**Background**

A press shop changes dies of up to 4 tonnes with its overhead crane, and the press stands idle meanwhile. It needs a track-guided die change cart, together with its tracks and a storage rack. The cart carries a die along a straight aisle, raises it to the right level and moves it off sideways: to the rack on one side, to the press on the other. One person works it from a pendant. The maker is a small steel fabricator that builds six installations a year.

**Goals**

- Carry and transfer 4,000 kg.
- Store six dies on two levels.
- Serve press tables from 850 to 1,600 mm above the floor.
- Leave the die at least 130 mm inside the table's edge, which lies 1,240 mm from the middle of the tracks.
- Move one bay along in 20 s, make the full lift in 30 s, and store a die within 150 s of docking.
- If the cart touches a person ahead or behind, it stops before it pushes hard.
- No single hose or valve failure may drop the load.

**Constraints**

- Dies stand on subplates 1,250 mm across the aisle, 1,700 mm along it and 25 mm thick, and are up to 710 mm high with them. Lifting horns overhang by up to 50 mm towards rack and press. Only the subplate may be touched or altered.
- Nothing may stand in the die's way on either side.
- The cart is at most 4.2 m long; the installation is at most 3.3 m high.
- The empty cart weighs under 4 t, for the hall crane.
- The slab lies 40 mm below the finished floor. Between their ends, the tracks rise at most 6 mm above the floor, for forklifts.
- Supply is 400 V three-phase, with no cable in the aisle. The electrics follow EN 60204-1.
- Indoors, with oil and dust.
- The maker's mill and lathe take nothing longer than 500 mm.
- A middle-priced product: simple fabrication matters more than finish.

---

**What the die does to the cart**

The die weighs 39 kN. The worst moment comes when it leaves. Just before its middle passes the last deck roller, that edge of the deck may carry everything. I put the outermost rollers 945 mm from the middle and the wheels at 940 mm, so a die on the edge has almost no lever to tip the cart. With an estimated 3.3 t of cart, a wheel then carries about (4,000 / 2 + 3,300 / 4) x 9.81 = 28 kN.

**Getting it up**

The deck must sink low enough for the lower shelf and reach the upper one. I put the shelf rollers at 775 and 1,760 mm, which leaves 740 mm under the upper shelf's beams for a die of 710, and let the deck's rollers travel from 760 to 1,775 mm.

Four screw columns at the ends would keep the sides free. But they need guides longer than the 1,015 mm stroke, with seats to match, and our machines stop at 500 mm. They also need four screws kept in step. A single scissor needs only plate arms with small bored bosses. Arms of 1,800 mm between end pins rise from 9.6 to 46.9 degrees, and one stage is enough.

Deck, die, transfer unit and half the scissor come to about 55 kN, taking my estimates for the steelwork. At the top the deck rises 4.0 mm for each millimetre of rod, so the two cylinders must push 4.0 x 55 = 220 kN. With 100 mm bores that is 140 bar. The relief valve at 170 bar gives 267 kN, which leaves a fifth for friction. The pump's 13 L/min is enough for 13 mm/s at the rods; 307 mm of stroke takes 24 s.

Each cylinder has a seat valve and a hose-burst valve in its own port, and no line joins the two behind them. One cylinder alone would need 280 bar, and it is rated for 200. So the lowering valve opens only when both poppet switches say open. But if a hose bursts while the deck sinks, its burst valve can leave one cylinder with all 280 bar, and a die at the edge also loads the near one beyond its half. Cylinders rated for both must replace these.

With a die at the edge, the deck levers about its arms at 655 mm. The far side is lifted by 39.2 x (945 - 655) / 1,310 = 8.7 kN, and half the deck's weight gives back only about 6. Guard bars therefore hold the scissor rollers to their tracks, with 2 mm of play.

With the die at the edge of the raised deck, a scissor roller presses its track with about 740 MPa. S355 starts to yield near 600 and would take a shallow seat there. All four tracks are therefore cut from S690 plate, where yielding starts near 1.67 x 690 = 1,150 MPa; it is dearer and is preheated before it is welded.

**Getting it off, on both sides**

Driven deck rollers are the obvious choice, but they lose the die too soon. Its trailing edge must end 1,143 mm from the middle at the rack and 1,390 mm at the press; the last roller is at 945. Something has to push past the deck's edge. A telescopic pusher would need almost 1.8 m of stroke to the rack and 2 m to the press, from inside a 2.1 m deck.

I use a short carriage under the deck instead, with a hook at each end that rises through a slot into a pocket of the subplate. It goes out to 880 mm from the deck's middle, a die stop holds the die, the carriage returns for a second pocket and pushes again. This costs time: about 3.66 m of carriage travel at 33 mm/s is 111 s, and six claw movements bring it to some two minutes. In return one unit serves both sides, and a raised claw ends 3 mm below the subplate's top. For the press, the second pocket lies in a tongue of the subplate, 247 mm long. A press at another distance needs another tongue.

I allow a tenth of the die's weight for rolling, side rub and small steps: 4 kN. On 15-tooth sprockets of 45.8 mm pitch radius that is 183 N m, and the gear unit gives 240. A slip clutch limits the pull to 4.2 kN. On a plain press table, steel on steel at 0.15 would ask 5.9 kN: the buyer has to say whether the table has rollers; if not, it needs them.

Forty rollers of C45 carry the die in four rows. At the edge, four may share it at 9.8 kN each. Their 20 mm pins then see about 110 MPa in bending.

**Running along the aisle**

Only the rack side guides. Its two wheels are double-flanged, with 2 mm of play each way on a sunk rail; the other two are plain on a flat strip, so an error in the track gauge cannot jam the cart. Rail and strip stand 5 mm above the floor.

At 150 mm/s a 2,400 mm bay takes 16 s plus ramps. Rolling at 3% of 72 kN, plus a one-second start, asks 3.2 kN. A 0.75 kW motor with a 120:1 gear gives 580 N m, or 4.6 kN at the 250 mm wheels. It drives both front wheels through tube shafts with flexible disc packs, because a welded chassis flexes.

With half the weight on driven wheels and a friction of 0.15, braking takes 15 mm; 0.15 s of switching adds 23. The rubber edges give 58 mm. That is what sets the speed.

A hand-worked index pin drops into a floor socket at each bay. The carriage may leave home only with the pin engaged, the height within 3 mm and the shelf's beam or press table seen beside the deck.

**Power without a floor cable**

A battery adds mass and charging, and a reel puts its cable in the aisle. I hang an enclosed conductor line from poles on the rack and reach it with a mast on the cart. The highest point is 2,955 mm. The mast also carries the main switch, at 850 mm, and a stop button.

Long cables run inside the right side beam. Those for the deck follow the scissor arms, with a loop at each pivot. The loop at the deck's pivot crosses on the pivot's axis between two clips, so lifting opens the loop instead of pulling it tight. The hooks' leads run in an energy chain.

**Making six a year**

No tooling pays at this volume. Frames are sawn hollow section and cut plate, mostly S355 in the cart and S235 in the rack, welded. The main fits sit in small turned bosses or bored lugs, long plates get no fits but reamed pin holes, and the bosses of one axle are bored in line after welding with a bar carried to the frame. Wheels, axles and the scissor's pins are turned from 42CrMo4, its pivot bushes from bronze. Motors, gear units, cylinders, power unit, bearings, chains, sensors and switchgear are bought.

**Assembly and service**

The chassis gets its wheels, drive, power unit and control box first. The scissor is joined on its two centre pins, fitted with its cylinders, lowered in and pinned. The deck follows with its transfer unit already inside, then the roller cassettes and deck plates. Tracks are levelled on 15 mm of grout, the rack is bolted up and anchored last, and the cart is set on its rails in one lift.

For service, two hinged props stand 3 degrees past upright under the raised deck. Wheel bearings are greased for life; the scissor and cylinder pins have nipples.

**Check against the brief**

- Payload 4,000 kg: to be tested. Drives, deck rollers and the scissor's tracks suffice by the sums above; cylinders and press table are still open.
- Six dies on two levels: three bays of two; whether the pierced shelf tracks of 35 x 55 mm carry 4 t has to be worked out.
- Tables from 850 to 1,600 mm: met, 760 to 1,775.
- 130 mm inside the table's edge: met, 150.
- Bay in 20 s, lift in 30 s, storing in 150 s: about 17, 24 and 120 s by calculation; to be timed. The upper shelf adds the lift, 144 s in all, so the claws' speed, a guess so far, has to be settled.
- Stop on contact: 38 mm calculated against 58 mm of give; to be tested.
- No drop after one failure: provided for by a valve in each port; to be tested once the cylinders are changed.
- Only the subplate touched, and the die's way clear: met, with 30 mm under the upper shelf's beams and the locking pin pulled.
- Length 4.2 m: met, 3.78 m over the rubber edges. Height 3.3 m: met, 2.96 m.
- Empty mass under 4 t: 3.3 t estimated; to be weighed.
- Tracks at most 6 mm proud: met, 5, apart from the stops and switch cams at their ends.
- 400 V with no cable in the aisle: met. EN 60204-1: the main switch's height suits it; the rest is to be tested.
- Price: not costed.
- Oil and dust: the rolling bearings are sealed and the control box has a gasket; its tightness is to be tested.
- Machines of 500 mm: met, the longest turned piece is 402.

Some weak spots remain. The horns of stored dies pass the deck with only 43 mm to spare, less a few millimetres of play, so the rack side of the deck is flush and nobody may stand beside a moving cart. Safety laser scanners low on the cart must see to that, by stopping travel and lift while someone is in the strip along either side; so far this need is missed. The rack's posts pass only 180 mm from the cart's side and must stay outside the field, so it has to be checked that a field this narrow still catches a leg. The stopping distance has to be worked out too, and so has a place from which the scanners can look along the cart's sides; they also add to the price. And the claw's inner corner sees about 220 MPa when the clutch slips, which leaves a factor of 1.6 before any notch effect; drawn sharp, it needs a radius and a fatigue sum.

The model that follows doesn't have the scanners or the stronger cylinders yet, and I won't release it for building until they are in.

design.py (build123d, millimetres) builds the pieces and their assembly, and ends with product, the parts list, where each made piece names the folder of its shop programs. Part 1 of 6:

FILE: design.py
"""Rail-guided die change cart with a scissor lift, its tracks and overhead line, and the rack that it serves.

x runs across the aisle (rack at -x), y along it (front at -y), z up. Sections are (width, height, wall).
Tracks and rack are grouted onto the hall's slab; heights are given from the finished floor, which is laid round the tracks.
"""
import math

from build123d import *


SIDES = (-1, 1)
CORNERS = [(sx, sy) for sy in SIDES for sx in SIDES]
CLEAR = {4: 4.5, 5: 5.5, 6: 6.6, 8: 9, 10: 11, 12: 13.5, 16: 17.5, 20: 22}  # ISO 273 medium
SUNK_HEAD = 2.24  # ISO 10642 head, in thread diameters
LEAD_IN = 1
PRESS, STUB_PRESS, CUP_PRESS, DOWEL_PRESS, SEAT_PRESS = 0.08, 0.09, 0.02, 0.03, 0.02  # interference of bushes, stubs, needle cups (N7), dowels and roller bearings' inner rings
SWITCH_D, SWITCH_LENGTH = 12, 60

# Tracks
SCREED, GROUT, BED_W = 40, 15, 200  # the slab below the finished floor; the grout beds that tracks and sockets are levelled on
GAUGE, RAIL_TOP, RAIL_LENGTH, RAIL_JOINT = 1880, 5, 4500, -1200
TRACK_H, SOCKET_H = SCREED - GROUT + RAIL_TOP, SCREED - GROUT  # the sockets lie flush with the finished floor
TROUGH, RAIL_HEAD, FLAT_TRACK = (140, TRACK_H, 5), (50, TRACK_H - 5), (150, TRACK_H)
END_STOP, END_STOP_Y = (100, 60, 50), (-5600, 3200)
LIMIT_CAM = (20, 250, 20)  # the overtravel switch meets it 210 before the buffers touch
SOCKET_D, SOCKET_BORE, SOCKET_FLOAT = 120, 41, 5  # slotted across the aisle for the play of the guide wheels
FLOOR_ANCHOR, SOCKET_ANCHORS = 10, [(s * 42, 0) for s in SIDES]
ANCHOR_PITCH, TROUGH_ANCHORS, FLAT_ANCHORS = 900, 96, 114  # in pairs, clear of the wheels
TRACK_ANCHOR_AT = [ANCHOR_PITCH * (k + 0.5) - RAIL_LENGTH / 2 for k in range(RAIL_LENGTH // ANCHOR_PITCH)]

# Rack
BAY, FIRST_POST, BAYS = 2400, -4300, 3
POST_Y = [FIRST_POST + BAY * k for k in range(BAYS + 1)]
BAY_Y = [y + BAY / 2 for y in POST_Y[:-1]]
RACK_POST, RACK_HEIGHT, RACK_X = (200, 200, 12), 1800, (-1330, -2570)
GUARD_POST_AT, GUARD_POST_HEIGHT = (RACK_X[0], -5220), 690
POST_DOT_Y, HOLE_PLUG, HOLE_PLUG_Z, REFLECTOR, REFLECTOR_Z = 50, (16, 22), (735, 1650, 1770), (50, 6), 1420  # on the posts' aisle faces
POST_VENT, POST_VENT_AT, TIE_VENT, TIE_VENT_PITCH = 25, (-35, -50), 16, 260  # open holes in the posts' front faces, from each beam's top, and a row in each tie
RACK_FOOT, RACK_FOOT_T, RACK_CAP_T, ANCHOR_AT, GROUT_PAD = 320, 25, 10, 130, 440
RACK_BEAM, SHELF_Z = (100, 180, 5), (710, 1695)  # tops of the beams
RACK_BEAM_X = (RACK_X[0] + 40, RACK_X[1] - 40)
BEAM_PLATE, BEAM_BOLTS = (120, 280, 12), 230
BRACE, BRACE_Z, BRACE_END, BRACE_HOLE, REAR_BRACE_Y = (50, 8), (250, 1380), 30, 14.5, 45
BRACE_RISE, BRACE_RUNS = BRACE_Z[1] - BRACE_Z[0], (RACK_X[0] - RACK_X[1], BAY - 2 * REAR_BRACE_Y)  # in the frames, and along the back
BRACE_ANGLE, REAR_BRACE_ANGLE = (math.degrees(math.atan2(BRACE_RISE, run)) for run in BRACE_RUNS)
SHELF_TRACK, SHELF_TRACK_X, SHELF_TRACK_Y = (35, 55), (RACK_BEAM_X[1] - RACK_BEAM[0] / 2, RACK_BEAM_X[0] + RACK_BEAM[0] / 2), 790
SHELF_ROLLER_D, SHELF_ROLLER_W, SHELF_ROLLER_Z, SHELF_STUD = 62, 29, 34, (24, 49.5, 25)  # KR62; its stud: diameter, length, thread
LOCKING_PIN, LOCKING_HOLES, LOCKING_LIFT = (16, 95), (17, 22), 110  # the holes in lug and subplate
LOCKING_PIN_X, LOCKING_PIN_Y = -1325, 828  # it stands on the beam, and the deck sees its tip in the gap under the lug
SHELF_ROLLER_X = [-1275 - 240 * k for k in range(5)]
SHELF_LINE = [z + SHELF_ROLLER_Z + SHELF_ROLLER_D / 2 for z in SHELF_Z]  # tops of the rollers
GUIDE_ROLLER_X, GUIDE_ROLLER_Y, GUIDE_LUG = [-1335 - 360 * k for k in range(4)], 883, (50, 100, 35)  # upright KR62, 2 clear of the subplate
SHELF_STOP, SHELF_STOP_X = (50, 30, 50), -2421  # a die that lies against it can still be pinned and hooked

# Chassis
WIDTH, LENGTH, CHASSIS_TOP = 2100, 2300, 310
PLATE_T, SIDE_CAP_T = 12, 10
SIDE_BEAM_W, WEB_Z, WEB_OFFSET = 200, (70, CHASSIS_TOP - SIDE_CAP_T), 84
INNER_X = WIDTH / 2 - SIDE_BEAM_W
END_BEAM, END_BEAM_Z = (100, 250, 8), 180
END_BEAM_Y, END_BEAM_TOP, FRAME_BOTTOM = LENGTH / 2 - END_BEAM[0] / 2, END_BEAM_Z + END_BEAM[1] / 2, END_BEAM_Z - END_BEAM[1] / 2
BEAM_FACE = LENGTH / 2 - END_BEAM[0]
CROSS_TIE, CROSS_TIE_Z, DIAPHRAGM_Y = (80, 60, 4), 100, (-700, 0, 700)
LANE_X, LANE_W, LANE_Z = 880, 24, (195, 285)  # the cable way in the side beams
PORT_D, PORT_X, PORT_Z = 50, -255, 235  # the cable way through the front beam
REST_POST, REST_PAD, REST_Y = (60, 60, 4), (70, 10), 1095  # the lowered deck lies on them
SWEEP, SWEEP_Z, SWEEP_BOLTS = (84, 10), (12, 130), (50, 110)
BUFFER_D, BUFFER_H, BUFFER_Z = 50, 50, 38
SWITCH_TAB, TAB_HOLE_AT = (30, 36, 10), 22
SWITCH_TAB_Z, OVERTRAVEL_AT, SWITCH_GAP = 60, (878, LENGTH / 2 + TAB_HOLE_AT), 3
BOND_X, BOND_Z, DECK_BOND_Y = -345, 200, -520  # earth screws of chassis and deck
ENCODER_X, ENCODER_SCREWS, ENCODER = -455, 130, (108, 70, 90)  # draw-wire encoder on the front beam
BUFFER_TIP = LENGTH / 2 + SWEEP[1] + BUFFER_H

# Wheels and travel drive
WHEELBASE, WHEEL_D, WHEEL_W, FLANGE_D, GROOVE_W = 1900, 250, 84, 280, 54
AXLE_Z = RAIL_TOP + WHEEL_D / 2
WHEEL_SEAT, JOURNAL, COLLAR_D, SHAFT_END = 50, 40, 60, 35
WHEEL_BEARING, RACEWAY_R, SEAT_PLAY = (JOURNAL, 80, 28), 36, 0.02  # BS2-2208-2RS; the outer ring slides in an H7 seat
WEB_FACE = WEB_OFFSET + PLATE_T / 2
BEARING_AT = WEB_FACE - WHEEL_BEARING[2]
CAP_D, CAP_SPIGOT, CAP_T, CAP_NOSE, CAP_BOLTS, CAP_PLAY = 152, 100, 12, 60, 126, 0.6
WHEEL_BOSS_T, WEB_MOUTH, SPIGOT_PLAY = 20, 110, 0.03  # each cap sits in a boss; the four of an axle are bored H7 in one line when the chassis is welded
CAP_SHOULDER, CAP_MOUTH, CAP_JACK = 72, JOURNAL + 1, 10  # two jacking threads lift a cap off
AXLE_TAIL, AXLE_SHOULDER = WEB_FACE + 2, WEB_FACE + CAP_T + 14
WHEEL_KEY, COUPLING_KEY, TRANSFER_KEY, GEAR_KEY = (14, 9, 56, 5.5, 3.8), (10, 8, 50, 5, 3.3), (8, 7, 25, 4, 3.3), (8, 7, 40, 4, 3.3)  # DIN 6885: b, h, l, t1, t2
COUPLING_D, COUPLING_HUB, COUPLING_LENGTH, COUPLING_T, COUPLING_BOLTS, COUPLING_SCREW_Z = 120, 65, 64, 16, 92, 24
COUPLING_GAP, DISC_PACK, DISC_BUSH, COUPLING_ACCESS = 30, (116, 60, 4), (22, 17), 20  # a flexible disc pack at each end of each tube shaft
TRAVEL_GEAR = dict(offset=172, radius=78, width=110, ratio=120, shaft=SHAFT_END)
TRAVEL_MOTOR = dict(d=158, length=215, flange=120, shaft=19, brake=105)  # IEC 80 B14
GEAR_SHOULDER = TRAVEL_GEAR["width"] / 2 + 20
DRIVE_TUBE, DRIVE_FLANGE_T, DRIVE_FLANGE_NECK = (50, 5), 16, 20
SHAFT_SPAN = (GEAR_SHOULDER + COUPLING_LENGTH + COUPLING_GAP, GAUGE / 2 - AXLE_SHOULDER - COUPLING_LENGTH - COUPLING_GAP)
TRAVEL_BOLTS = [(above, s * 55) for above in (-25, 197) for s in SIDES]  # above and ahead of the axle
TRAVEL_SPIGOT, TRAVEL_PAD, BRACKET_RIM = 80, (26, 6), 25  # the gear case's spigot sits in an H7 bore in line with the wheels, and its four pads on bare steel
TRAVEL_FACE = TRAVEL_GEAR["width"] / 2 + TRAVEL_PAD[1]
GEAR_THREAD = 17  # into the wall of a gear case

# Scissor
ARM, ARM_T, ARM_RADII = 1800, 40, (65, 100, 80)
PIVOT_Y, LOW_Z, HIGH_Z, LIFT = -830, 160, 460, 1015  # the deck goes 15 below the lower shelf and 15 above the upper
ARM_ANGLE = math.degrees(math.asin((HIGH_Z - LOW_Z) / ARM))
OPEN_ANGLE = math.degrees(math.asin((HIGH_Z - LOW_Z + LIFT) / ARM))
ROLLER_Y, OPEN_ROLLER_Y = (PIVOT_Y + ARM * math.cos(math.radians(a)) for a in (ARM_ANGLE, OPEN_ANGLE))
CENTRE_Y, CENTRE_Z = (PIVOT_Y + ROLLER_Y) / 2, (LOW_Z + HIGH_Z) / 2
INNER_ARM_X, OUTER_ARM_X = 580, 655
END_BOSS, CENTRE_BOSS, CENTRE_BOSS_OUT, BOSS_GAP, BOSS_COLLAR = (90, 60, 90), (130, 100, 53), 13, 1, 8  # outside, bore, length
PIN_D, PIN_PLAY = 50, 0.08
PIVOT_BUSH, CENTRE_BUSH = (75, 4, 40), (120, 4, 52)  # flange diameter and thickness, length
CENTRE_PIN_D, CENTRE_PIN_PLAY, CENTRE_HEAD, CENTRE_RELIEF, PULLER_HOLES = 90, 0.04, (108, 10), (89, 3), 56
CENTRE_FLOAT, CENTRE_TAIL, CENTRE_BOLT_X = 0.5, (114, 60), -55  # each pin is bolted into a socket whose tail lies in the centre tube; x from the inner arm's middle
CENTRE_SOCKET_X = (-ARM_T / 2 - CENTRE_TAIL[1], OUTER_ARM_X - INNER_ARM_X - ARM_T / 2 - CENTRE_BOSS_OUT - CENTRE_BUSH[1] - CENTRE_FLOAT)
CENTRE_HEAD_X = OUTER_ARM_X - INNER_ARM_X + ARM_T / 2 + 2 * CENTRE_FLOAT
LUG_T, LUG_GAP, LUG_R = 25, 100, 55
PIN_ENDS, PIN_FLAT = (3, 16), 17
KEEPER, KEEPER_SCREWS, LOW_KEEPER_ANGLE, HIGH_KEEPER_ANGLE = (40, 90, 8), (40, 28), 145, 90  # DIN 15058 axle holder
MAIN_TUBE, FOOT_TUBE_AT, TIE_TUBE, TIE_AT = (140, 140, 12), 770, (80, 80, 6), -700
ROLLER_D, ROLLER_W, ROLLER_BUSH, STUB_COLLAR = 100, 50, (PIN_D, 55, 40), (70, 5)
ROLLER_OFFSET = END_BOSS[2] / 2 + STUB_COLLAR[1] + ROLLER_W / 2
STUB_CLIP, THRUST_WASHER = (47, 2, 2.15, 5), (PIN_D + 0.1, 70, 4)  # DIN 471: groove, ring, groove width, end; LS 5070
LOW_TRACK, HIGH_TRACK, HIGH_TRACK_Y = (70, 50), (70, 25), (320, 1040)
LOW_TRACK_X = OUTER_ARM_X + ROLLER_OFFSET
GUARD_BAR, GUARD_GAP, GUARD_BOLT_X, GUARD_BOLT_Y = (100, 660, 20), 2, 62, 160
GUARD_Y = (ROLLER_Y + OPEN_ROLLER_Y) / 2
HANGER_W, HANGER_TOP = 80, 620
CYLINDER_X, CYLINDER_FOOT, CYLINDER_HEAD = 430, (650, -35), (225, 160)  # along and above the outer and inner arms
BORE, ROD_D, BARREL_D, CLOSED = 100, 60, 115, 550
EYE_D, EYE_W, EYE_PIN, EYE_NECK, CYLINDER_BASE, PISTON, CYLINDER_GLAND, OIL_PORT = 90, 64, 50, 50, 22, 46, 55, 21  # ports G 1/2
EYE_BUSH, EYE_PIN_FLAT, EYE_KEEPER, EYE_KEEPER_SCREWS, HEAD_KEEPER_ANGLE, FOOT_KEEPER_ANGLE = (EYE_PIN, 55, 60), 19.8, (22, 60, 8), (31, 19), 215, 55
CYLINDER_LUG_GAP, HEAD_LUG_R, HEAD_LUG_RIM, TUBE_FLAT = EYE_W + 4, 48, 20, MAIN_TUBE[0] / 2 - 2 * MAIN_TUBE[2]
OIL_PORT_AT = (EYE_NECK + CYLINDER_BASE + 14, CLOSED - EYE_NECK - 12 - CYLINDER_GLAND - 10)
PROP, PROP_HEAD, PROP_PIVOT, PROP_PIN, PROP_LEAN = (950, 80, 20), (140, 40), (-657, 200), (40, 21), 3  # it stands past centre
PROP_BOSS, PROP_BLOCK, PROP_BLOCK_AT, PROP_WASHER, PROP_SEAT_Y = (80, 15), (45, 50, 30), (760, 70), (17, 50, 3), -690

# Deck
DECK_TOP, DECK_EDGE, DECK_PLATE_T, SKIRT_T = 750, 300, 6, 10
TRIP_EDGE, TRIP_LEG, TRIP_SCREW_AT = (15, 20), (3, 30), (-800, 0, 800)
SKIRT_Z = (DECK_TOP - DECK_EDGE + TRIP_EDGE[1], DECK_TOP - DECK_PLATE_T)
TRIP_SCREW_Z = SKIRT_Z[0] + 17
DECK_BEAM = (100, 100, 8)
DECK_BEAM_BOTTOM = HIGH_Z + ROLLER_D / 2 + HIGH_TRACK[1]
DECK_BEAM_Z, DECK_BEAM_TOP = DECK_BEAM_BOTTOM + DECK_BEAM[1] / 2, DECK_BEAM_BOTTOM + DECK_BEAM[1]
DECK_X, DECK_Y = WIDTH / 2 - SKIRT_T, LENGTH / 2 - SKIRT_T  # inside the skirts
DOCKING_BAR, DOCKING_Z, DOCKING_SCREW_Y = (25, 2200, 50), 615, (-900, -300, 300, 900)  # on the press's side, under the carriage's way; its mate stands out from the press's table
CASSETTE_Y, CASSETTE_LENGTH, CHEEK_GAP = (-740, -380, 380, 740), 2060, 76
CHEEK_Y = (CHEEK_GAP + PLATE_T) / 2
CASSETTE_FOOT, CASSETTE_BOLT_Y = (80, 170, 10), 68
BRIDGE, BRIDGE_X, DECK_TAB_Y = (40, CHEEK_GAP, 10), (-840, 0, 840), DECK_Y - 20
DECK_ROLLER_D, DECK_ROLLER_W, DECK_ROLLER_Z, DECK_ROLLER_PITCH = 80, 75, 720, 210
DECK_ROLLER_X = [DECK_ROLLER_PITCH * (k - 4.5) for k in range(10)]
PASS_LINE = DECK_ROLLER_Z + DECK_ROLLER_D / 2
NEEDLE_BEARING, DOWEL, ROLLER_LAND = (20, 26, 20), (20, CHEEK_GAP + 2 * PLATE_T), 21  # HK2020 on a hardened pin 20 h6
PIN_CLIP, PIN_CLIP_AT = (19, 1.2, 1.3, 3.2), DOWEL[1] / 2 + 0.5  # DIN 471: groove, ring, groove width, end; one outside each cheek
ROLLER_WINDOW, SLOT_W, STOP_WINDOW = (72, 80), 60, (680, 750)
DIE_GUIDE, DIE_GUIDE_Y = (2060, 40, 20), 872
JUNCTION, JUNCTION_AT, JUNCTION_GLAND = (120, 200, 90), (-OUTER_ARM_X - DECK_BEAM[0] / 2, -300, 590), (15, 25, 20)  # across glands M12 and M20, and their height
HOME_CELL_X, EDGE_CELL_Y, CELL_Z, CELL_TAB_AT, CELL_WINDOW = 540, 270, 742, 42, 16
SHELF_CELL_Z, SHELF_CELL_TILT, SHELF_WINDOW = 722, 15, 20  # and one that looks for a die on the shelf
DOCKING_CELL_Y, DOCKING_CELL_Z = -200, (682, 730)  # two in the skirts see the top edges of the shelf's beam and of the press's table
PIN_CELL_Z = PASS_LINE - SHELF_LINE[0] + SHELF_Z[0] + 10  # and one looks over that beam for the locking pin
DUCT = (80, 60, 3)

# Cable loop at the deck's left pivot
LOOP_X, LOOP_R, LOOP_REACH = -760, 60, 120  # it lies between deck lug and prop with its crown on the pivot's axis, and is clipped to arm and deck so far behind it
P_CLIP_D = 18  # diameter of the cable, pipe or hose that it holds
P_CLIP_W = 15  # width of the steel band
P_CLIP_T = 1  # thickness of the band
P_CLIP_LINER = 1.8  # thickness of the rubber under the band
P_CLIP_BEND = 1.5  # inner radius of the upper leg's bend
P_CLIP_HOLE = 6.4  # screw hole
P_CLIP_HX = 17.0  # from the bundle's axis to the screw
P_CLIP_END = 24.5  # from the bundle's axis to the legs' end
P_CLIP_RUN = 7.85  # straight rubber on the lower leg
P_CLIP_ARC = 296  # how far the rubber goes round the loop
P_CLIP_WIDE = 17.4  # width over the rubber
P_CLIP_R, P_CLIP_LEGS, CLIP_SCREW_X = P_CLIP_D / 2 + P_CLIP_LINER + P_CLIP_T, 2 * P_CLIP_T + 0.2, LOOP_X + P_CLIP_HX
CABLE_TAB, CLIP_SLEEVE = (30, 95, 10), (6.4, 10, 15)  # the sleeve lifts the screw's head clear of the clip
LOOP_LANES = dict(deck=(0, 4.5), transfer=(0, -5), trip=(-5.5, -0.6))  # each cable's place in the bundle: along x, and outward in the loop; the thin one is tied to the other two at each clip

# Transfer
TRANSFER, OVERRUN = 880, 5
TRANSFER_SWITCH_X = (-TRANSFER, 50, TRANSFER)  # out at the rack, home, out at the press
CHAIN_PITCH, CHAIN_LINKS, TEETH, CHAIN_Y = 19.05, 218, 15, 70  # ISO 606 12B-1
CHAIN_ROLLER, CHAIN_PIN, CHAIN_PLATE_H, CHAIN_WIDTHS = 12.07, 5.72, 16.13, (11.68, 15.62, 19.32, 22.7)
SPROCKET_R, SPROCKET = CHAIN_PITCH / 2 / math.sin(math.pi / TEETH), (100, 11.1, 69, 35)  # tips, tooth width, hub, length
SHAFT_X, SHAFT_Z, SHAFT_D = (CHAIN_LINKS - TEETH) * CHAIN_PITCH / 4, 631, 30
CARRIAGE_AT, CHAIN_HOLE = 53.5 * CHAIN_PITCH - SHAFT_X, 40  # the driver pins are those of the 54th link
WALL_Y, WALL_T, WALL_BOTTOM, WALL_HOLE, NECK_HOLE = 100, 10, 545, 45, 13.5
TAKE_UP, JACK_BLOCK, JACK_X, JACK_Y = (-6, 14), (20, 35, 30), -900, 132  # the idler slides so far in and out
CHANNEL, TRAY, TRAY_LENGTH = (50, 40, 5), (90, 15, 3), 1810
CHANNEL_Z = SKIRT_Z[1] - CHANNEL[0] / 2
FLANGE_UNIT = dict(length=148, width=80, bolts=117, flange=14, hub=31, neck=75, middle=18, seat=62, ring=38.1, rim=39.7)  # UCFL206
FLANGE_TILT, CHAIN_GUARD_X = 45, (OUTER_ARM_X + DECK_BEAM[0] / 2, DECK_X)
TRANSFER_GEAR = dict(offset=150, radius=66, width=100, ratio=200, shaft=SHAFT_D)
TRANSFER_MOTOR = dict(d=138, length=185, flange=105, shaft=14, brake=87)  # IEC 71 B14
TRANSFER_GEAR_Y, TRANSFER_GEAR_ANGLE, TRANSFER_BOLTS = 165, 45, [(165, -35), (165, 35)]
SHAFT_TAIL, SPROCKET_KEY_Y, GEAR_KEY_Y, TRAY_HOLE_X = 152, CHAIN_Y + 12, TRANSFER_GEAR_Y + 27, -150
ENERGY_CHAIN, ENERGY_R, ENERGY_ENDS, ENERGY_LOOP = (15, 16, 2), 28, (-30, 10), 468  # its fixed end from the deck's middle, its moving end from the carriage's; its bend with the carriage centred
ENERGY_BEND = ENERGY_LOOP + CARRIAGE_AT / 2  # the bend goes half as far as the carriage, and stays ahead of it
TRAY_SCREWS, TOW_SCREWS = [(-24, -13), (-10, -13)], [(0, 661.5), (18, 661.5)]
CARRIAGE_HALF, CARRIAGE_Z = 290, (655, 742)
SLIDE_BLOCK, SLIDE_BLOCK_X, SLIDE_SCREWS, SLIDE_SLEEVE, SLIDE_COUNTERBORE = (80, 39.2, 44.2), 90, 44, (8.4, 13, 14), 16
DOG, DOG_SCREWS, DOG_TONGUE, DRIVER_HOLE, DRIVER_THREAD, NUT_WINDOW = (76, 20, 8), 56, (20, 27), 5.8, (5, 8), (34, 15)
CARRIAGE_STOP = (25, 39, 35)
CARRIAGE_STOP_X = TRANSFER + OVERRUN + SLIDE_BLOCK_X + SLIDE_BLOCK[0] / 2 + CARRIAGE_STOP[0] / 2
END_SWITCH_Z, NOSE_NOTCH = 657, (62, 647)
SHIELD_W, SHIELD_R, SHIELD_REACH, SHIELD_Z, SHIELD_SCREWS = 112, 3, (8, 42, 110), (552, 645, 652, 692), (50, 605)  # between the sprockets and the carriage's way
HOOK_X, STOP_X, STOP_Y, STOP_CHEEK_X = 200, 830, 560, 640
DECK_CELLS, SHELF_CELL_Y = [(-HOME_CELL_X, WALL_Y + WALL_T + TAB_HOLE_AT), (TAB_HOLE_AT - DECK_X, EDGE_CELL_Y)], STOP_Y - CHEEK_GAP / 2 - PLATE_T - TAB_HOLE_AT
CLAW_Z, CLAW_SWING, CLAW_RADII, CLAW_TOP, CLAW_BACK, CLAW_TAIL, CLAW_Y = 720, 30, (109, 140), 62, 12, 45, 17
CLAW_HUB, CLAW_BUSH, CLAW_BRIDGE_X = (36, 75), (20.08, 23, 20), 62  # the fitted bush has an E10 bore
TAIL_PIN = (CLAW_TAIL * math.sin(math.radians(CLAW_SWING / 2)), -CLAW_TAIL * math.cos(math.radians(CLAW_SWING / 2)))
ANCHOR_X, ACTUATOR_CLOSED, ACTUATOR_PIN, ACTUATOR_EYE = -150, 135, 10, 20
CLAW_TAPER, CLAW_TAPER_FROM = 4, (57, 50)  # the tip's lead-in, on its inner and outer face
DRAW_BAR_R, DRAW_BAR_Z, POCKET_W, POCKET_PLAY = 8, 769, 52, 7
REGRIP, HOLD_AT = 895, 877  # a hook's second pocket lies so far from its first; meanwhile a die stop holds the die so far out
STORED_X = POCKET_PLAY - TRANSFER - REGRIP
BOLSTER_X, BOLSTER_MARGIN = -SHELF_TRACK_X[1], 150  # the press faces a bay; its table begins as far out as the shelves, 20 beyond the claw, and the die is left so far inside its edge

# Aprons
APRON, APRON_TUBE, APRON_TOP, APRON_PLATE_T = 650, (60, 80, 6), 150, 8
APRON_Z = APRON_TOP - APRON_PLATE_T - APRON_TUBE[1] / 2
APRON_END = LENGTH / 2 + APRON
APRON_BEAM_Y, BEARER_LENGTH = APRON_END - APRON_TUBE[0] / 2, APRON - APRON_TUBE[0]
BEARER_Y, BEARER_X, BEARER_SCREWS = LENGTH / 2 + BEARER_LENGTH / 2, (-1020, -340, 340, 1020), (-250, 240)
CORNER_POST, CORNER_POST_TOP = (60, 60, 6), 630
BUMPER, BUMPER_Z, BUMPER_SCREW_X = (2030, 22, 40), 90, (-900, -300, 300, 900)
EDGE_WEB = 6  # under the heads of the edges' screws
EDGE_RUBBER, BUMPER_DROP = (70, 30, 4), 16  # it gives 58; from 150 mm/s the loaded cart stops within 40, switching times included
UPRIGHT_EDGE, UPRIGHT_Z, UPRIGHT_X, UPRIGHT_SCREW_Z, UPRIGHT_LEAD_Z = (30, 22), (70, 660), 1030, (220, 600), 560
BUMPER_LEAD_X, APRON_LEAD_Y, REAR_LEAD_AT, LEAD_HOLE, CABLE_HOLE = 560, -1200, (660, 1195), 12, 30

# Control box and pendant
BOX, BOX_AT, SHEET_T, GLAND_WALL_T = (1770, 320, 142), (95, -1480), 3, 6
LID_BAR, LID_SCREW_X, BOX_SCREWS = 20, (-780, -260, 260, 780), (1620, 220)
GASKET_T, LID_SPACER = 4.5, (6.4, 10, 3)  # the spacers leave the foam two thirds of its height
BOX_INSIDE = (BOX[0] / 2 - SHEET_T, SHEET_T - BOX[1] / 2, BOX[1] / 2 - GLAND_WALL_T)  # half length, front, back
GLAND_Z = 85
LARGE_GLANDS = dict(left=-700, pendant=-500, height=-440, deck=-290, transfer=-220, travel=170, encoder=358, right=550, lowering=730, pump=790, supply=850)  # M20
SMALL_GLANDS = dict(raised=-655, lowered=-625, bumper=-560, earth=BOND_X, trip=PORT_X, engaged=-185, parked=-150, raising=410, mast_stop=440, rear_left=470, rear_right=505, ahead=595, behind=625, rear=660, left_seat=695, right_seat=760)  # M12
GLAND_X = LARGE_GLANDS | SMALL_GLANDS
RAIL_AT, DIN_RAIL, DIN_SCREW_X = (-110, -1510), (1000, 35, 7.5), (-485, 0, 485)  # EN 60715
INVERTER, INVERTER_X, INVERTER_SCREWS = (110, 170, 120), (460, 640), 186
EARTH_AT = (790, -1550)
SWITCHGEAR = {  # on the rail: x, width, height, depth
    "terminals": ((-450,), 260, 60, 50), "fuse": ((-292,), 36, 90, 80), "controller": ((-190,), 150, 100, 75), "relay": ((-83,), 45, 100, 115), "supply": ((-22,), 60, 120, 115),
    "contactor": ((45, 95, 145), 45, 80, 85), "breaker": ((200, 250), 45, 90, 75), "edge relay": ((290,), 22.5, 100, 115), "driver": ((330,), 45, 100, 75), "raise driver": ((370,), 22.5, 100, 75)}
PENDANT, PENDANT_AT = (300, 70, 84), (330, -1585)

# Rear hood and power unit
HOOD, HOOD_AT, HOOD_T, HOOD_R = (1000, 440, 638), (540, 1485), 2, 2
HOOD_NOTCH, HOOD_GRIP, HOOD_GRIP_AT = (140, 230), (130, 30), (320, 580)
HOOD_VENT, HOOD_VENT_X, HOOD_VENT_Z = (200, 10), 290, [120 + 30 * k for k in range(6)]
HOOD_TAB, HOOD_TAB_X = (50, 30, 5), 380
TANK, PUMP_BLOCK, POWER_AT, POWER_SCREWS = (410, 260, 260), (120, 160, 160), (500, HOOD_AT[1], 290), ((-360, -150), (-360, 150), (60, -110), (60, 110))
PUMP_MOTOR = dict(d=220, length=330, flange=160, shaft=28)  # IEC 112M B14
PUMP_VALVES, VALVE_COIL = dict(relief=(35, 0), lowering=(85, -40), raising=(85, 40)), (40, 70)  # on the block

# Overhead line and mast
POLE, POLE_X, POLE_TOP, LINE_ARM_END = (50, 50, 3), -1262, 2950, -860
LINE_X, LINE_Y, LINE_SECTION, LINE_HANGER = -900, (-4400, 3800), (42, 52, 3), 20
LINE_TOP, HANGER_ACCESS = POLE_TOP - POLE[1], 16
COLLECTOR, COLLECTOR_SCREWS, COLLECTOR_Z = (50, 110, 45), 50, LINE_TOP - 130
MAST_AT, TOW_ARM, MAST_HOLE_Z = (BEARER_X[0], 1600), (80, 10), 1080

# Main switch and stop button, 600 or more above floor and platform (EN 60204-1)
MAIN_SWITCH, STOP_STATION = (160, 90, 100, 25), (68, 68, 53, 15)  # their cases, and across their glands
MAIN_SWITCH_Z, MAST_STOP_Z = 850, 1400  # on the mast, beside the place from which the locking pins are set; the pendant serves the front

# Index pin
INDEX_Y, INDEX_STROKE, INDEX_TURN, INDEX_TIP, INDEX_PIN = -1230, 45, 30, 22, (39.7, 203)  # the turned grip stays 35 clear of the deck
INDEX_TUBE, INDEX_TUBE_Z, INDEX_LUG_Z, INDEX_SWITCH_Z = (60, 10), (70, 300), (85, 270), (217, 188)  # the switches for parked and engaged
INDEX_CAP, INDEX_SPIGOT, INDEX_NECK, INDEX_ROD_D, CROSS_PIN = 73, 15, 24, 20, (8, 60)
INDEX_SLOT_W, INDEX_NOTCH, INDEX_LIFT = 12, (9, 3), 4  # the cross pin parks in the notch, and is lifted out of it
INDEX_SPRING = dict(wire=2, outer=30, active_coils=10, free_length=130, fitted_length=60)
INDEX_ROD_Z = (INDEX_TUBE_Z[1] - INDEX_SPIGOT - INDEX_LIFT, 545)
CROSS_PIN_Z = INDEX_TUBE_Z[1] + INDEX_CAP - INDEX_NOTCH[1] + CROSS_PIN[0] / 2
DOWEL_HOLE, ACTUATOR_PIN_HOLE, CROSS_PIN_HOLE = (d - DOWEL_PRESS for d in (DOWEL[0], ACTUATOR_PIN, CROSS_PIN[0]))  # undersize reamers
GRIP, INDEX_LUG_R = (140, 115, 26), 46

# The die on its subplate: the load, and no part of the product
SUBPLATE, SUBPLATE_T = (1250, 1700), 25
TONGUE = (BOLSTER_X + BOLSTER_MARGIN + SUBPLATE[0] / 2 + STORED_X, 100)  # on the press it stands out over the table's edge, with the right hook's second pocket
RAMP, RAMP_LANES, CORNER_LEAD = (120, 12), ((330, 430), (690, SUBPLATE[1] / 2)), (60, 10)  # its edges are ramped where they meet rollers
DIE_SHOE, DIE_TOP_PLATE, DIE_TOP_Z = (820, 1560, 45), (930, 1600, 56), 1352
PILLAR_AT, PILLAR_D, PILLAR_HOUSING, PILLAR_BUSH = (288, 680), 110, (165, 1130), (150, 1233)
HORN_AT, HORN_T, HORN_TOP = (555, 740), 70, 1140


def swung(point, angle):
    """A point of a plane, turned about its origin."""
    turn = math.radians(angle)
    return point[0] * math.cos(turn) - point[1] * math.sin(turn), point[0] * math.sin(turn) + point[1] * math.cos(turn)


def cylinder_length(angle):
    """From pin to pin, with the arms at that angle."""
    return math.dist(swung(CYLINDER_FOOT, -angle), swung(CYLINDER_HEAD, angle))


def stroke(lift):
    """How far the rods run out to raise the deck so high."""
    return cylinder_length(math.degrees(math.asin((HIGH_Z - LOW_Z + lift) / ARM))) - cylinder_length(ARM_ANGLE)


def at(x=0, y=0, z=0, up="+z", along=None):
    """A place whose own z points up that way, and whose own x along that one."""
    ways = {"+x": (1, 0, 0), "-x": (-1, 0, 0), "+y": (0, 1, 0), "-y": (0, -1, 0), "+z": (0, 0, 1), "-z": (0, 0, -1)}
    return Location(Plane((x, y, z), x_dir=ways[along or ("+x" if "z" in up else "+z")], z_dir=ways[up]))


def way(side, axis):
    return ("+" if side > 0 else "-") + axis


def bolt_circle(d, count=4, start=45):
    return [swung((d / 2, 0), start + 360 * k / count) for k in range(count)]


def keeper_screws(angle, screws=KEEPER_SCREWS):
    return [swung((screws[0], s * screws[1]), angle) for s in SIDES]


# Features that the pieces share
def block(x0, x1, y0, y1, z0, z1, mode=Mode.ADD):
    with Locations(((x0 + x1) / 2, (y0 + y1) / 2, (z0 + z1) / 2)):
        Box(abs(x1 - x0), abs(y1 - y0), abs(z1 - z0), mode=mode)


def boss(d, z0, z1, place=Location(), mode=Mode.ADD):
    with Locations(place * Pos(0, 0, (z0 + z1) / 2)):
        Cylinder(d / 2, abs(z1 - z0), mode=mode)


def drill(places, d, depth):
    """Holes that go down from each place."""
    with Locations(*places):
        Cylinder(d / 2, depth, align=(Align.CENTER, Align.CENTER, Align.MAX), mode=Mode.SUBTRACT)


def countersink(places, thread, depth):
    drill(places, CLEAR[thread], depth)
    with Locations(*places):
        Cone(thread / 2, SUNK_HEAD * thread / 2, (SUNK_HEAD - 1) * thread / 2, align=(Align.CENTER, Align.CENTER, Align.MAX), mode=Mode.SUBTRACT)


def keyseat(key, shaft, z):
    """A keyseat on the +x side of a shaft along z."""
    extrude(Plane((shaft / 2 - key[3], 0, z), x_dir=(0, 0, 1), z_dir=(1, 0, 0)) * slot(key[2], key[0]), amount=key[1], mode=Mode.SUBTRACT)


def keyway(key, bore, z0, z1):
    block(0, bore / 2 + key[4], -key[0] / 2, key[0] / 2, z0, z1, Mode.SUBTRACT)


def grease_way(shaft, end, outlet):
    """From a nipple M10 x 1 in the end of a shaft along z to a cross hole."""
    inward = 1 if outlet > end else -1
    drill([at(z=end, up=way(-inward, "z"))], 10, 12)
    revolve(half_section((0, end), (0, outlet + 7.5 * inward), (4.25, outlet + 5 * inward), (4.25, end)), Axis.Z, mode=Mode.SUBTRACT)
    drill([at(shaft / 2, 0, outlet, "+x")], 4, shaft / 2)


def area(u0, u1, v0, v1, mode=Mode.ADD):
    with Locations(((u0 + u1) / 2, (v0 + v1) / 2)):
        Rectangle(abs(u1 - u0), abs(v1 - v0), mode=mode)


def holes(points, d):
    with Locations(*points):
        Circle(d / 2, mode=Mode.SUBTRACT)


def hollow(width, height, wall):
    """A square or rectangular hollow section."""
    RectangleRounded(width, height, 2 * wall)
    RectangleRounded(width - 2 * wall, height - 2 * wall, wall, mode=Mode.SUBTRACT)


def channel(width, height, wall):
    area(-width / 2, width / 2, 0, height)
    area(wall - width / 2, width / 2 - wall, wall, height, Mode.SUBTRACT)


def slot(length, width):
    with BuildSketch() as sketch:
        SlotOverall(length, width)
    return sketch.sketch


def half_section(*points):
    """The outline (r, z) of a turned piece."""
    with BuildSketch(Plane.XZ) as sketch:
        with BuildLine():
            Polyline(*points, close=True)
        make_face()
    return sketch.sketch


def stepped(*steps, bore=0, lead=LEAD_IN):
    """The outline of a shaft or sleeve of steps (d, from, to), with a lead-in at each end and each mouth."""
    (first, z0, _), (last, _, z1) = steps[0], steps[-1]
    skin = [(d / 2, z) for d, a, b in steps for z in (a, b)][1:-1]
    inside = [(bore / 2 + lead, z1), (bore / 2, z1 - lead), (bore / 2, z0 + lead), (bore / 2 + lead, z0)] if bore else [(0, z1), (0, z0)]
    return half_section((first / 2 - lead, z0), (first / 2, z0 + lead), *skin, (last / 2, z1 - lead), (last / 2 - lead, z1), *inside)


def wrapped(*stations):
    """The outline that runs anticlockwise round circles (u, v, r) and through corners (u, v)."""
    rounds = [(Vector(s[0], s[1]), s[2] if len(s) > 2 else 0) for s in stations]
    pairs = list(zip(rounds, rounds[1:] + rounds[:1]))
    normals = [math.degrees(math.atan2((b - a).Y, (b - a).X) - math.acos((ra - rb) / (b - a).length)) for (a, ra), (b, rb) in pairs]
    with BuildSketch() as sketch:
        with BuildLine():
            for k, ((a, ra), (b, rb)) in enumerate(pairs):
                if ra:
                    CenterArc(a, ra, normals[k - 1], (normals[k] - normals[k - 1]) % 360)
                Line(a + Vector(swung((ra, 0), normals[k])), b + Vector(swung((rb, 0), normals[k])))
        make_face()
    return sketch.sketch


# Tracks
def make_rail_trough():
    with BuildPart() as trough:
        with BuildSketch(Plane.YZ):
            channel(*TROUGH)
        extrude(amount=RAIL_LENGTH / 2, both=True)
        drill([at(x, s * TROUGH_ANCHORS / 2, TROUGH[2]) for x in TRACK_ANCHOR_AT for s in SIDES], CLEAR[FLOOR_ANCHOR], TROUGH[2])
    return trough.part


def make_guide_rail():
    with BuildPart() as rail:
        Box(RAIL_HEAD[0], RAIL_LENGTH, RAIL_HEAD[1])
    return rail.part


def make_flat_track():
    with BuildPart() as track:
        Box(FLAT_TRACK[0], RAIL_LENGTH, FLAT_TRACK[1])
        countersink([at(s * FLAT_ANCHORS / 2, y, TRACK_H / 2) for y in TRACK_ANCHOR_AT for s in SIDES], FLOOR_ANCHOR, TRACK_H)
    return track.part


def make_end_stop():
    with BuildPart() as stop:
        Box(*END_STOP)
    return stop.part


def make_limit_cam():
    with BuildPart() as cam:
        Box(*LIMIT_CAM)
    return cam.part


def make_index_socket():
    r, bore = SOCKET_D / 2, SOCKET_BORE / 2
    with BuildPart() as socket:
        revolve(half_section((bore, -SOCKET_H), (r - 1, -SOCKET_H), (r, 1 - SOCKET_H), (r, -1), (r - 1, 0), (bore + 3, 0), (bore, -3)), Axis.Z)
        extrude(slot(SOCKET_BORE + SOCKET_FLOAT, SOCKET_BORE), amount=-SOCKET_H, mode=Mode.SUBTRACT)
        countersink([at(x, y) for x, y in SOCKET_ANCHORS], FLOOR_ANCHOR, SOCKET_H)
    return socket.part


# Rack
def post_tube(height):
    with BuildPart() as post:
        with BuildSketch(Plane.XY.offset(RACK_FOOT_T)):
            hollow(*RACK_POST)
        extrude(amount=height - RACK_FOOT_T - RACK_CAP_T)
    return post.part


def make_guard_post():
    return post_tube(GUARD_POST_HEIGHT)


def shelf_post():
    half, offset = RACK_POST[1] / 2, RACK_BEAM_X[0] - RACK_X[0]
    with BuildPart() as post:
        add(post_tube(RACK_HEIGHT))
        for side in SIDES:
            beams = [at(offset, side * half, z - RACK_BEAM[1] / 2 + s * BEAM_BOLTS / 2, way(side, "y")) for z in SHELF_Z for s in SIDES]
            drill(beams + [at(0, side * half, z, way(side, "y")) for z in BRACE_Z], 12, RACK_POST[2])
    return post.part


def make_rack_post():
    with BuildPart() as post:
        add(shelf_post())
        drill([at(RACK_POST[0] / 2, POST_DOT_Y, z, "+x") for z in HOLE_PLUG_Z], HOLE_PLUG[0], RACK_POST[2])
        drill([at(POST_VENT_AT[0], -RACK_POST[1] / 2, z + POST_VENT_AT[1], "-y") for z in SHELF_Z], POST_VENT, RACK_POST[2])
    return post.part


def make_rear_post():
    with BuildPart() as post:
        add(shelf_post())
        drill([at(RACK_POST[0] / 2, s * REAR_BRACE_Y, z, "+x") for s in SIDES for z in BRACE_Z], 12, RACK_POST[2])
    return post.part


def make_rack_foot():
    with BuildPart() as foot:
        with BuildSketch():
            RectangleRounded(RACK_FOOT, RACK_FOOT, 10)
            holes([(s * ANCHOR_AT, s * ANCHOR_AT) for s in SIDES], CLEAR[20])
        extrude(amount=RACK_FOOT_T)
    return foot.part


def make_rack_cap():
    with BuildPart() as cap:
        with BuildSketch():
            RectangleRounded(RACK_POST[0] - RACK_POST[2], RACK_POST[1] - RACK_POST[2], 1.5 * RACK_POST[2])
            holes([(0, 0)], 14)  # vent
        extrude(amount=RACK_CAP_T)
    return cap.part


def make_rack_tie():
    with BuildPart() as tie:
        with BuildSketch(Plane.YZ):
            hollow(*RACK_BEAM)
        extrude(amount=(RACK_X[0] - RACK_X[1] - RACK_POST[0]) / 2, both=True)
        drill([at(TIE_VENT_PITCH * (k - 1.5), -RACK_BEAM[0] / 2, 0, "-y") for k in range(4)], TIE_VENT, RACK_BEAM[2])
    return tie.part


def make_rack_beam():
    with BuildPart() as beam:
        with BuildSketch(Plane.XZ):
            hollow(*RACK_BEAM)
        extrude(amount=(BAY - RACK_POST[1]) / 2 - BEAM_PLATE[2], both=True)
    return beam.part


def make_beam_plate():
    with BuildPart() as plate:
        with BuildSketch(Plane.XZ):
            RectangleRounded(*BEAM_PLATE[:2], 6)
            holes([(0, s * BEAM_BOLTS / 2) for s in SIDES], CLEAR[12])
        extrude(amount=BEAM_PLATE[2] / 2, both=True)
    return plate.part


def diagonal(run):
    span = math.hypot(run, BRACE_RISE)
    with BuildPart() as brace:
        with BuildSketch(Plane.XZ):
            Rectangle(span + 2 * BRACE_END, BRACE[0])
            holes([(s * span / 2, 0) for s in SIDES], BRACE_HOLE)
        extrude(amount=BRACE[1] / 2, both=True)
    return brace.part


def make_brace():
    return diagonal(BRACE_RUNS[0])


def make_rear_brace():
    return diagonal(BRACE_RUNS[1])


def make_brace_packer():
    with BuildPart() as packer:
        with BuildSketch():
            Circle(BRACE[0] / 2)
            holes([(0, 0)], CLEAR[12])
        extrude(amount=BRACE[1])
    return packer.part


def make_shelf_track():
    with BuildPart() as track:
        with BuildSketch(Plane.XZ):
            area(0, SHELF_TRACK_X[1] - SHELF_TRACK_X[0], 0, SHELF_TRACK[1])
            holes([(x - SHELF_TRACK_X[0], SHELF_ROLLER_Z) for x in SHELF_ROLLER_X], SHELF_STUD[0])
        extrude(amount=SHELF_TRACK[0] / 2, both=True)
    return track.part


def make_guide_lug():
    width, length, height = GUIDE_LUG
    with BuildPart() as lug:
        block(-width / 2, width / 2, 0, length, -height, 0)
        drill([at(0, GUIDE_ROLLER_Y - SHELF_TRACK_Y - SHELF_TRACK[0] / 2)], SHELF_STUD[0], height)
    return lug.part


def make_pin_lug():
    with BuildPart() as lug:
        add(make_guide_lug())
        drill([at(LOCKING_PIN_X - GUIDE_ROLLER_X[0], LOCKING_PIN_Y - SHELF_TRACK_Y - SHELF_TRACK[0] / 2)], LOCKING_HOLES[0], GUIDE_LUG[2])
    return lug.part


def make_shelf_stop():
    with BuildPart() as stop:
        Box(*SHELF_STOP)
    return stop.part


# Chassis
def make_side_web():
    with BuildPart() as web:
        with BuildSketch(Plane.YZ):
            area(PLATE_T - LENGTH / 2, LENGTH / 2 - PLATE_T, *WEB_Z)
            for y in (-WHEELBASE / 2, WHEELBASE / 2):
                holes([(y, AXLE_Z)], CAP_D + BOSS_GAP)
                area(y - WEB_MOUTH / 2, y + WEB_MOUTH / 2, WEB_Z[0], AXLE_Z, Mode.SUBTRACT)
        extrude(amount=PLATE_T / 2, both=True)
    return web.part


def make_wheel_boss():
    """The cap seats on z = 0, and the collar is welded to the inside of the web."""
    with BuildPart() as sleeve:
        revolve(stepped((CAP_D + BOSS_COLLAR, -WHEEL_BOSS_T, -PLATE_T), (CAP_D, -PLATE_T, 0), bore=CAP_SPIGOT), Axis.Z)
        drill([at(u, v) for u, v in bolt_circle(CAP_BOLTS)], 12, WHEEL_BOSS_T)
    return sleeve.part


def make_side_cap():
    with BuildPart() as cap:
        with BuildSketch():
            RectangleRounded(SIDE_BEAM_W, LENGTH, 3)
        extrude(amount=SIDE_CAP_T)
    return cap.part


def make_diaphragm():
    half = WEB_OFFSET - PLATE_T / 2
    with BuildPart() as plate:
        with BuildSketch(Plane.XZ):
            area(-half, half, *WEB_Z)
            area(-half, LANE_X + LANE_W / 2 - GAUGE / 2 + 4, LANE_Z[0], WEB_Z[1], Mode.SUBTRACT)
        extrude(amount=PLATE_T / 2, both=True)
    return plate.part


def make_end_plate():
    with BuildPart() as plate:
        with BuildSketch(Plane.XZ):
            area(INNER_X - GAUGE / 2, (WIDTH - GAUGE) / 2, FRAME_BOTTOM, WEB_Z[1])
            with Locations((LANE_X - GAUGE / 2, sum(LANE_Z) / 2)):
                SlotOverall(LANE_Z[1] - LANE_Z[0], LANE_W, rotation=90, mode=Mode.SUBTRACT)
            holes([(s * SWEEP_BOLTS[0] / 2, SWEEP_BOLTS[1]) for s in SIDES], 10)
        extrude(amount=PLATE_T / 2, both=True)
    return plate.part


def make_rear_beam():
    with BuildPart() as beam:
        with BuildSketch(Plane.YZ):
            hollow(*END_BEAM)
        extrude(amount=INNER_X, both=True)
    return beam.part


def make_front_beam():
    with BuildPart() as beam:
        add(make_rear_beam())
        drill([at(PORT_X, -END_BEAM[0] / 2, PORT_Z - END_BEAM_Z, "-y")], PORT_D, END_BEAM[0])
        drill([at(ENCODER_X + s * ENCODER_SCREWS / 2, 0, END_BEAM[1] / 2) for s in SIDES] + [at(BOND_X, -END_BEAM[0] / 2, BOND_Z - END_BEAM_Z, "-y")], 6, END_BEAM[2])
    return beam.part


def make_cross_tie():
    with BuildPart() as tie:
        with BuildSketch(Plane.YZ):
            hollow(*CROSS_TIE)
        extrude(amount=INNER_X, both=True)
    return tie.part


def make_rest_post():
    with BuildPart() as post:
        with BuildSketch():
            hollow(*REST_POST)
        extrude(amount=DECK_BEAM_BOTTOM - REST_PAD[1] - END_BEAM_TOP)
    return post.part

def make_rest_pad():
    with BuildPart() as pad:
        with BuildSketch():
            RectangleRounded(REST_PAD[0], REST_PAD[0], 8)
        extrude(amount=REST_PAD[1])
    return pad.part


def make_chassis_lug():
    face, axle = -BEAM_FACE - PIVOT_Y, -WHEELBASE / 2 - PIVOT_Y
    with BuildPart() as lug:
        with BuildSketch(Plane.YZ):
            add(wrapped((face, -85), (axle - 50, -85), (axle - 40, 15), (axle + 35, 15), (0, 0, LUG_R), (face, 125)))  # it arches over the drive shaft
            holes([(0, 0)], PIN_D)
            holes(keeper_screws(LOW_KEEPER_ANGLE), 10)
        extrude(amount=LUG_T / 2, both=True)
    return lug.part


def make_lower_track():
    with BuildPart() as track:
        block(-LOW_TRACK[0] / 2, LOW_TRACK[0] / 2, 0, BEAM_FACE - CROSS_TIE[0] / 2, -LOW_TRACK[1], 0)
    return track.part


def make_track_bracket():
    edge, top = LOW_TRACK[0] / 2, ROLLER_D + GUARD_GAP
    with BuildPart() as bracket:
        with BuildSketch(Plane.XZ):
            area(edge, INNER_X - LOW_TRACK_X, 10 - LOW_TRACK[1], top)
            area(edge, edge + 10, 0, top, Mode.SUBTRACT)
        extrude(amount=LUG_T / 2, both=True)
        drill([at(GUARD_BOLT_X, 0, top)], 12, 28)
    return bracket.part


def make_guard_bar():
    with BuildPart() as bar:
        with BuildSketch():
            area(-ROLLER_W / 2, GUARD_BAR[0] - ROLLER_W / 2, -GUARD_BAR[1] / 2, GUARD_BAR[1] / 2)
            holes([(GUARD_BOLT_X, s * GUARD_BOLT_Y) for s in SIDES], CLEAR[12])
            holes([(0, y - GUARD_Y) for y in (OPEN_ROLLER_Y, ROLLER_Y)], SWITCH_D)
        extrude(amount=GUARD_BAR[2] / 2, both=True)
    return bar.part


def make_rail_sweep():
    with BuildPart() as sweep:
        with BuildSketch(Plane.XZ):
            with Locations((0, sum(SWEEP_Z) / 2)):
                RectangleRounded(SWEEP[0], SWEEP_Z[1] - SWEEP_Z[0], 5)
            holes([(s * SWEEP_BOLTS[0] / 2, SWEEP_BOLTS[1]) for s in SIDES], CLEAR[10])
            holes([(0, BUFFER_Z)], 10)
        extrude(amount=SWEEP[1] / 2, both=True)
    return sweep.part


def make_switch_tab():
    with BuildPart() as tab:
        block(-SWITCH_TAB[0] / 2, SWITCH_TAB[0] / 2, 0, SWITCH_TAB[1], 0, SWITCH_TAB[2])
        drill([at(0, TAB_HOLE_AT, SWITCH_TAB[2])], SWITCH_D, SWITCH_TAB[2])
    return tab.part


def make_service_prop():
    length, half = PROP[0], PROP[1] / 2
    with BuildPart() as prop:
        with BuildSketch(Plane.YZ):
            Circle(half)
            area(0, length - PROP_HEAD[1] / 2, -half, half)
            with Locations(Pos(length, 0) * Rot(0, 0, -PROP_LEAN)):  # the head is level when the prop stands
                Rectangle(*PROP_HEAD[::-1], align=(Align.MAX, Align.CENTER))
            holes([(0, 0)], PROP_PIN[0])
        extrude(amount=PROP[2] / 2, both=True)
    return prop.part


def make_prop_boss():
    tip = PROP_BOSS[1] + PROP_PIN[1]
    with BuildPart() as pad:
        revolve(stepped((PROP_BOSS[0], 0, PROP_BOSS[1]), (PROP_PIN[0] - 0.3, PROP_BOSS[1], tip)), Axis.Z)
        drill([at(z=tip)], 16, tip)
    return pad.part


def make_prop_block():
    with BuildPart() as rest:
        Box(*PROP_BLOCK)
    return rest.part


# Wheels and travel drive
def wheel(*tread):
    """A wheel with that rim (r, z), from one face to the other."""
    half, bore = WHEEL_W / 2, WHEEL_SEAT / 2
    with BuildPart() as body:
        revolve(half_section(*tread, (bore + LEAD_IN, half), (bore, half - LEAD_IN), (bore, LEAD_IN - half), (bore + LEAD_IN, -half)), Axis.Z)
        keyway(WHEEL_KEY, WHEEL_SEAT, -half, half)
    return body.part


def make_plain_wheel():
    r, half = WHEEL_D / 2, WHEEL_W / 2
    return wheel((r - 3, -half), (r, 3 - half), (r, half - 3), (r - 3, half))


def make_guide_wheel():
    r, rim, half, groove = WHEEL_D / 2, FLANGE_D / 2, WHEEL_W / 2, GROOVE_W / 2
    return wheel((rim - 2, -half), (rim, 2 - half), (rim, -groove), (r, -groove), (r, groove), (rim, groove), (rim, half - 2), (rim - 2, half))


def axle_steps(inner_end):
    """The journals, seat and collar of an axle, whose +z end lies outboard."""
    half = WHEEL_W / 2
    return (JOURNAL + SEAT_PRESS, -inner_end, 1 - half), (WHEEL_SEAT - 0.01, 1 - half, half), (COLLAR_D, half, BEARING_AT), (JOURNAL + SEAT_PRESS, BEARING_AT, AXLE_TAIL)


def make_idler_axle():
    with BuildPart() as axle:
        revolve(stepped(*axle_steps(AXLE_TAIL)), Axis.Z)
        keyseat(WHEEL_KEY, WHEEL_SEAT, 0)
    return axle.part


def make_drive_axle():
    with BuildPart() as axle:
        revolve(stepped((SHAFT_END - 0.03, 2 - AXLE_SHOULDER - COUPLING_LENGTH, -AXLE_SHOULDER), *axle_steps(AXLE_SHOULDER)), Axis.Z)
        keyseat(WHEEL_KEY, WHEEL_SEAT, 0)
        keyseat(COUPLING_KEY, SHAFT_END, -AXLE_SHOULDER - COUPLING_LENGTH / 2)
    return axle.part


def make_wheel_spacer():
    with BuildPart() as spacer:
        revolve(stepped((COLLAR_D, WHEEL_W / 2, BEARING_AT), bore=JOURNAL + 0.1), Axis.Z)
    return spacer.part


def bearing_cap(*middle):
    """A flanged cap whose flange seats on z = 0; middle is its outline (r, z) from the outer face to the recess."""
    rim, spigot, seat, nose = CAP_D / 2, (CAP_SPIGOT - SPIGOT_PLAY) / 2, (WHEEL_BEARING[1] + SEAT_PLAY) / 2, CAP_NOSE - WEB_FACE
    with BuildPart() as cap:
        revolve(half_section((seat + LEAD_IN, nose), (spigot - LEAD_IN, nose), (spigot, nose + LEAD_IN), (spigot, 0), (rim, 0), (rim, CAP_T - 1), (rim - 1, CAP_T),
                             *middle, (CAP_SHOULDER / 2, CAP_T / 2), (CAP_SHOULDER / 2, CAP_PLAY), (seat, CAP_PLAY), (seat, nose + LEAD_IN)), Axis.Z)
        drill([at(u, v, CAP_T) for u, v in bolt_circle(CAP_BOLTS)], CLEAR[12], CAP_T)
        drill([at(u, v, CAP_T) for u, v in bolt_circle(CAP_BOLTS, 2, 0)], CAP_JACK, CAP_T)
    return cap.part


def make_blind_cap():
    return bearing_cap((0, CAP_T), (0, CAP_T / 2))


def make_open_cap():
    return bearing_cap((CAP_MOUTH / 2 + LEAD_IN, CAP_T), (CAP_MOUTH / 2, CAP_T - LEAD_IN), (CAP_MOUTH / 2, CAP_T / 2))


def coupling_screws(k):
    """A disc pack has two screws into the hub (0), and two between them into the shaft's flange (1)."""
    return bolt_circle(COUPLING_BOLTS)[k::2]


def make_coupling_hub():
    with BuildPart() as hub:
        revolve(stepped((COUPLING_HUB, 0, COUPLING_LENGTH - COUPLING_T), (COUPLING_D, COUPLING_LENGTH - COUPLING_T, COUPLING_LENGTH), bore=SHAFT_END), Axis.Z)
        keyway(COUPLING_KEY, SHAFT_END, 0, COUPLING_LENGTH)
        drill([at(u, v, COUPLING_LENGTH) for u, v in coupling_screws(0)], 12, COUPLING_T)
        drill([at(COUPLING_HUB / 2, 0, COUPLING_SCREW_Z, "+x")], 8, COUPLING_HUB / 2 - SHAFT_END / 2)
    return hub.part


def make_shaft_flange():
    with BuildPart() as flange:
        revolve(stepped((COUPLING_D, 0, DRIVE_FLANGE_T), (DRIVE_TUBE[0] - 2 * DRIVE_TUBE[1] - 0.4, DRIVE_FLANGE_T, DRIVE_FLANGE_T + DRIVE_FLANGE_NECK)), Axis.Z)
        drill([at(u, v, DRIVE_FLANGE_T) for u, v in coupling_screws(0)], COUPLING_ACCESS, DRIVE_FLANGE_T)
        drill([at(u, v, DRIVE_FLANGE_T) for u, v in coupling_screws(1)], 12, DRIVE_FLANGE_T)
    return flange.part


def make_drive_tube():
    with BuildPart() as tube:
        with BuildSketch(Plane.YZ):
            Circle(DRIVE_TUBE[0] / 2)
            holes([(0, 0)], DRIVE_TUBE[0] - 2 * DRIVE_TUBE[1])
        extrude(amount=(SHAFT_SPAN[1] - SHAFT_SPAN[0]) / 2 - DRIVE_FLANGE_T, both=True)
    return tube.part


def make_travel_bracket():
    face, bolts = WHEELBASE / 2 - BEAM_FACE, [(-ahead, above) for above, ahead in TRAVEL_BOLTS]
    bottom, top = (END_BEAM_Z - AXLE_Z + s * (END_BEAM[1] / 2 - 2 * END_BEAM[2]) for s in SIDES)
    with BuildPart() as bracket:
        with BuildSketch(Plane.YZ):
            add(wrapped((face, bottom), (bolts[0][0], bottom + BRACKET_RIM, BRACKET_RIM), *[(*bolt, BRACKET_RIM) for bolt in bolts[2:]], (face, top)))
            holes([(0, 0)], TRAVEL_SPIGOT)
            holes(bolts, CLEAR[12])
        extrude(amount=PLATE_T / 2, both=True)
    return bracket.part


# Scissor
def make_scissor_arm():
    front, middle, rear = ARM_RADII
    with BuildPart() as arm:
        with BuildSketch():
            add(wrapped((-ARM / 2, 0, front), (0, 0, middle), (ARM / 2, 0, rear), (0, 0, middle)))
            holes([(s * ARM / 2, 0) for s in SIDES], END_BOSS[0] + BOSS_GAP)
            holes([(0, 0)], CENTRE_BOSS[0] + BOSS_GAP)
        extrude(amount=ARM_T / 2, both=True)
    return arm.part


def make_end_boss():
    with BuildPart() as sleeve:
        revolve(stepped((END_BOSS[0] + BOSS_COLLAR, -END_BOSS[2] / 2, -ARM_T / 2), (END_BOSS[0], -ARM_T / 2, END_BOSS[2] / 2), bore=END_BOSS[1]), Axis.Z)
    return sleeve.part


def make_centre_boss():
    with BuildPart() as sleeve:
        revolve(stepped((CENTRE_BOSS[0], -CENTRE_BOSS[2], -CENTRE_BOSS_OUT), (CENTRE_BOSS[0] + BOSS_COLLAR, -CENTRE_BOSS_OUT, 0), bore=CENTRE_BOSS[1]), Axis.Z)
    return sleeve.part


def make_centre_socket():
    (tail, mouth), half = CENTRE_SOCKET_X, ARM_T / 2
    with BuildPart() as socket:
        revolve(stepped((CENTRE_TAIL[0], tail, -half), (CENTRE_BOSS[0], -half, half), (CENTRE_BOSS[0] + BOSS_COLLAR, half, mouth), bore=CENTRE_PIN_D), Axis.Z)
        drill([at(-CENTRE_TAIL[0] / 2, 0, CENTRE_BOLT_X, "-x")], CLEAR[12], CENTRE_TAIL[0] / 2)
    return socket.part


def make_pivot_bush():
    with BuildPart() as bush:
        revolve(stepped((END_BOSS[1] + PRESS, -PIVOT_BUSH[2], 0), (PIVOT_BUSH[0], 0, PIVOT_BUSH[1]), bore=PIN_D + PRESS, lead=0.8), Axis.Z)  # the bore closes by the interference
    return bush.part


def make_centre_bush():
    with BuildPart() as bush:
        revolve(stepped((CENTRE_BOSS[1] + PRESS, -CENTRE_BUSH[2], 0), (CENTRE_BUSH[0], 0, CENTRE_BUSH[1]), bore=CENTRE_PIN_D + 0.1 + PRESS, lead=0.8), Axis.Z)
    return bush.part


def scissor_tube(section, arm_x):
    with BuildPart() as tube:
        with BuildSketch():
            hollow(*section)
        extrude(amount=arm_x - ARM_T / 2, both=True)
    return tube.part
